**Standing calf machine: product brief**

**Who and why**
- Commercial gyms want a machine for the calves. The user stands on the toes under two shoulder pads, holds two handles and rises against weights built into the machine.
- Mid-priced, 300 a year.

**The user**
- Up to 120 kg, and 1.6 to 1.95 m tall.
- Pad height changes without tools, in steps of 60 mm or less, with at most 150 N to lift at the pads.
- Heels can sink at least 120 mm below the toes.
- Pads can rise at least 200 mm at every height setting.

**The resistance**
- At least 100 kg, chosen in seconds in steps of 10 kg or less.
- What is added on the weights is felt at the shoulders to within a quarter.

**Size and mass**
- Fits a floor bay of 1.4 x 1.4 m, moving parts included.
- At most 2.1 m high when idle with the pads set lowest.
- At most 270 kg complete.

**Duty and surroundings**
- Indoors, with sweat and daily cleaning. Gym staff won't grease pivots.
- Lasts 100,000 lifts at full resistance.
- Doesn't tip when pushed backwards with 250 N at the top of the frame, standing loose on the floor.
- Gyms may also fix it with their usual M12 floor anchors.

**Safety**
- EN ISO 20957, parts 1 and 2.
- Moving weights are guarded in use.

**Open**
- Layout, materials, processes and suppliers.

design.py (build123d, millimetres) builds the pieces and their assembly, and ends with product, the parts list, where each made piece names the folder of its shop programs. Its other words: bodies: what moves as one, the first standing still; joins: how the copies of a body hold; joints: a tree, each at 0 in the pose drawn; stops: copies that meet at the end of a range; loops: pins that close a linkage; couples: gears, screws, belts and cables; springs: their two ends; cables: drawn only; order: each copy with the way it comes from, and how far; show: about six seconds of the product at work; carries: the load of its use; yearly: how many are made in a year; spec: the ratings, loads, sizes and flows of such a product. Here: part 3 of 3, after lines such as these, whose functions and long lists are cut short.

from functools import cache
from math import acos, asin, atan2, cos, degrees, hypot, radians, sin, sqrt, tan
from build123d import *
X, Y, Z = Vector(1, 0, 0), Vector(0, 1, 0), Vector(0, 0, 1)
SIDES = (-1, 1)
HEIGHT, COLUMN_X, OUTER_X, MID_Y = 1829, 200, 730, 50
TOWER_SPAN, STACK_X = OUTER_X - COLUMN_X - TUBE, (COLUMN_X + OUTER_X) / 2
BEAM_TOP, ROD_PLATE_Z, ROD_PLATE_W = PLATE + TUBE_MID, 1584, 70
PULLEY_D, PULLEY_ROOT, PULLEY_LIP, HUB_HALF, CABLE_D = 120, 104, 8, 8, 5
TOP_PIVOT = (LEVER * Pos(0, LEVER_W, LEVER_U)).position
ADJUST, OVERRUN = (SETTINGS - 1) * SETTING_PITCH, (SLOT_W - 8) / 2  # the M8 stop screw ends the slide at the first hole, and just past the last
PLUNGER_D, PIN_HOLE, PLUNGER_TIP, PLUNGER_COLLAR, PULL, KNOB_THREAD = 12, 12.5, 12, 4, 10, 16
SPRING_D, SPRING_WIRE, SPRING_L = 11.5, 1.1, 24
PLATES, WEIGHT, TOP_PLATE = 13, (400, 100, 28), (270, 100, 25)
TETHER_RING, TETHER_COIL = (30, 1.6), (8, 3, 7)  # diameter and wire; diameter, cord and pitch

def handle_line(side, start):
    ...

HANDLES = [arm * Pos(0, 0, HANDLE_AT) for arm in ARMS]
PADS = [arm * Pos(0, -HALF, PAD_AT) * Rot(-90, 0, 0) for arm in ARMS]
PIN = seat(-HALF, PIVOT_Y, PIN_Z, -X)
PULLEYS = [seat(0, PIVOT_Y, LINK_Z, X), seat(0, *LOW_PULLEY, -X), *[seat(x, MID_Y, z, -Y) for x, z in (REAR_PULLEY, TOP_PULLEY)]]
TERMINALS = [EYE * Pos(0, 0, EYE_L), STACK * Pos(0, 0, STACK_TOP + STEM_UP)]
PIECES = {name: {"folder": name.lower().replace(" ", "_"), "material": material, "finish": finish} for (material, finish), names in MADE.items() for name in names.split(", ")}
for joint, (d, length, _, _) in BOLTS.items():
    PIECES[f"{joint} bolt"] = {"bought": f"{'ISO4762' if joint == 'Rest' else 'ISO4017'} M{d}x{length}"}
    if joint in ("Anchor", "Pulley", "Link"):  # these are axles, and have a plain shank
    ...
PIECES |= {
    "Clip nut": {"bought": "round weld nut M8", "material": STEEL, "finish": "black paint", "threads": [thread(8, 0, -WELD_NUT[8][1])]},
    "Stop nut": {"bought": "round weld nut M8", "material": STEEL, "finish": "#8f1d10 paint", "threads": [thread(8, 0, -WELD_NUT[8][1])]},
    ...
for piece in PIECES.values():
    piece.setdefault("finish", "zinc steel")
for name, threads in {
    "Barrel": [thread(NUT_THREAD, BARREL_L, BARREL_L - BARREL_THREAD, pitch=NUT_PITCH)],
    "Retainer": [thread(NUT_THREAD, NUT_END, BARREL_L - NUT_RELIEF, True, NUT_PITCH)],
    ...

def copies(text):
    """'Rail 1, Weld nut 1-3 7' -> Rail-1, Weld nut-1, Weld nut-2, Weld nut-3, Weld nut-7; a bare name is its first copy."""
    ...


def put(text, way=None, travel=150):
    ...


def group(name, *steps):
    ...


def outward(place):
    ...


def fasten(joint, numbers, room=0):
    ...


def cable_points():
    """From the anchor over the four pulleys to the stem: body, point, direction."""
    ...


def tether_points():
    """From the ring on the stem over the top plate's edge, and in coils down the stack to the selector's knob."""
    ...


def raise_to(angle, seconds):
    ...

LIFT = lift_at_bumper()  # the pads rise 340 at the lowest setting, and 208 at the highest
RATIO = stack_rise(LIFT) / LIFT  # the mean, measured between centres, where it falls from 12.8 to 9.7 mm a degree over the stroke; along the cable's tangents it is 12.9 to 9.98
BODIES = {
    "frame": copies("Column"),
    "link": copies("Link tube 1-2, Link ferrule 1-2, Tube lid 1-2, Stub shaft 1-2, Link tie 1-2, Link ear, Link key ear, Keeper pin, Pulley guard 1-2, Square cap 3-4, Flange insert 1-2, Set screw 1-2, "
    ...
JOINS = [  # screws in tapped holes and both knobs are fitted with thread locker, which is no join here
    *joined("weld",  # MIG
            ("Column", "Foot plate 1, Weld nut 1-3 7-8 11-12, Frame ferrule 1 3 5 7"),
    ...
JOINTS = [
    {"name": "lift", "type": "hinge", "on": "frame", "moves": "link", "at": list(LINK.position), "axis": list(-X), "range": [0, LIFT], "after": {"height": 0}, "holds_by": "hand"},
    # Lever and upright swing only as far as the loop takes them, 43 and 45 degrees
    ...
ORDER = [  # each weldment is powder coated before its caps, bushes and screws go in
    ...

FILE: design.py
    group("post", put("Post"), put("Post boss", -Z), put("Pivot bush 1", -X), put("Pivot bush 2", X)),
    group("height pin", put("Plunger"), put("Spring", -X), put("Retainer", -X), put("Height knob", -X)),
    group("upright", put("Sleeve"), put("Sleeve boss", Z), put("Barrel", -X), put("Stop nut", -Y), put("Pivot bush 3", -X), put("Pivot bush 4", X), put("Liner", -Z),
          put("@post", -Z, 350), put("Stop screw", -Y), put("@height pin", -X)),
    *[group(f"pulley {k}", put(f"Pulley {k}, Outer ring {k}, Inner ring {k}"),
            put(f"Pulley spacer {2 * k - 1}", -outward(place)), put(f"Pulley spacer {2 * k}", outward(place))) for k, place in enumerate(PULLEYS, 1)],
    *[group(f"plate {k}", put(f"Weight plate {k}"), put(f"Plate bush {2 * k - 1}-{2 * k}", Z)) for k in range(1, PLATES + 1)],
    group("head", put("Top plate"), put("Guide bush 1-2", Z), put("Snap ring 1-2", -Z, 20), put("Stem", -Z), put("Cross pin", Y), put("Tether ring", Z)),
    group("stack", put("Guide rod 1-2"), put("Buffer 1-2", -Z), *[put(f"@plate {k}", Z, ROD_PLATE_Z) for k in range(1, PLATES + 1)], put("@head", Z, ROD_PLATE_Z)),
    group("selector", put("Selector knob"), put("Magnet", Y), put("Selector pin", Y)),

    # The cable comes proof-loaded, with its hollow screws and stops on, and is laid round each pulley before that goes in
    put("@tower"), put("@pulley 3", -Z), put("Keeper sleeve 2", -X, 60), *fasten("Pulley", "2 5"), put("@pulley brace", -X), *fasten("Frame", "13-14"), put("@column", -X), *fasten("Frame", "11-12"),
    put("@stop brace", -Y, 200), *fasten("Frame", "7-10"), put("@rear leg", Y), *fasten("Leg", "1-2"), *fasten("Bracket", "1-2"),

    # The rods are stood in the beam and leant forward, the plates go on one by one, and the rods are swung upright
    {**put("@stack"), "turn": {"at": [STACK_X, MID_Y, BEAM_TOP], "axis": list(X), "angle": 3}, "path": [list((Rot(3, 0, 0) * Pos(0, 0, 80)).position), [0, -300, 0]]},
    *fasten("Rod", "1"), put("@pulley 4", X, 130), *fasten("Pulley", "3", 150), *fasten("Rod", "2"),
    put("@rail 1", -Y), *fasten("Frame", "1-3"), put("@rail 2", -Y), *fasten("Frame", "4-6"),
    put("Heel plate", Z, 250), *fasten("Heel", "1-2"), *fasten("Heel", "3-4"), put("@toe beam", Z), *fasten("Frame", "15-16"), *fasten("Frame", "17-18"),
    put("@link", -Y, 400), *fasten("Bearing", "1 3"), *fasten("Bearing", "2 4"), put("@pulley 1", -Y, 250), *fasten("Link", "1"),
    put("@upright", Z), put("Link axle", X), {**put("@lever"), "path": [[0, 0, 130], [0, -600, 0]]},
    *fasten("Bearing", "5 7"), *fasten("Bearing", "6 8"), put("Lever axle", X, 140),
    put("Pivot cap 1 3", -X, 30), put("Pivot cap 2 4", X, 30), put("Cap screw 1 3", -X, 30), put("Cap screw 2 4", X, 30),
    put("@pulley 2", Z), put("Keeper sleeve 1", -Y), *fasten("Pulley", "1 4"),
    put("Rod end", -Y), put("Anchor spacer 1-2", -Y), *fasten("Anchor", "1"),
    *[put(f"{piece} {k}", outward(place), 40) for k, place in enumerate(TERMINALS, 1) for piece in ("Cable stop", "Lock nut", "Hollow screw")],
    put("@selector", -Y),
]

product = {
    "name": "Standing calf raise machine",
    "yearly": 300,
    "pieces": PIECES,
    "bodies": BODIES,
    "joins": JOINS,
    "joints": JOINTS,
    "loops": [{"between": ["sleeve", "lever"], "at": list(TOP_PIVOT), "axis": list(X)}],
    "couples": [{"follows": "stack", "drive": "lift", "ratio": RATIO, "cable": True}],
    "stops": [{"joint": "lift", "at": 0, "between": copies("Link tube, Rest block")}, {"joint": "lift", "at": LIFT, "between": copies("Sleeve, Bumper")},
              *[{"joint": "height", "at": at, "between": copies("Stop screw, Post")} for at in (0, ADJUST + OVERRUN)],
              {"joint": "height pin", "at": 0, "between": copies("Plunger, Sleeve")}, {"joint": "height pin", "at": PULL, "between": copies("Plunger, Retainer")}],
    "springs": [{"copy": "Spring-1", "from": ["plunger", list((PIN * Pos(0, 0, PLUNGER_COLLAR)).position)], "to": ["sleeve", list((PIN * Pos(0, 0, PLUNGER_COLLAR + SPRING_L)).position)]}],
    "cables": [{"d": CABLE_D, "finish": "black plastic", "through": cable_points()},  # jacketed 7 x 19 steel rope
               {"d": TETHER_COIL[1], "finish": "black plastic", "through": tether_points()}],
    "order": ORDER,
    "show": [raise_to(22, 1.3), raise_to(6, 1), raise_to(22, 1), raise_to(0, 1.2),
             *[{"move": {"lift": 0, "height": height, "height pin": pull}, "seconds": seconds} for height, pull, seconds in ((0, PULL, 0.3), (ADJUST / 2, PULL, 0.9), (ADJUST / 2, 0, 0.3))]],
    "carries": [{"on": copies("Toe beam"), "newtons": 2800}],  # a user of 136 kg under the full stack
    "spec": {"size": [None, None, HEIGHT], "grams": 220000,
             "work": [{"drive": "lift", "by": "foot", "out": "stack", "travel": 365}],
             "loads": [{"on": f"Arm-{k}", "newtons": 700, "way": list(Z), "at": list(pad.position)} for k, pad in enumerate(PADS, 1)]  # the full stack and the lever
                      + [{"on": f"{side} handle-1", "newtons": 670, "way": list(-Z), "at": list((place * Pos((a + b) / 2)).position)}  # a user who hangs on both handles
                         for side, s, place in zip(("Left", "Right"), SIDES, HANDLES) for a, b in [handle_line(s, 0)[2:]]]},
}
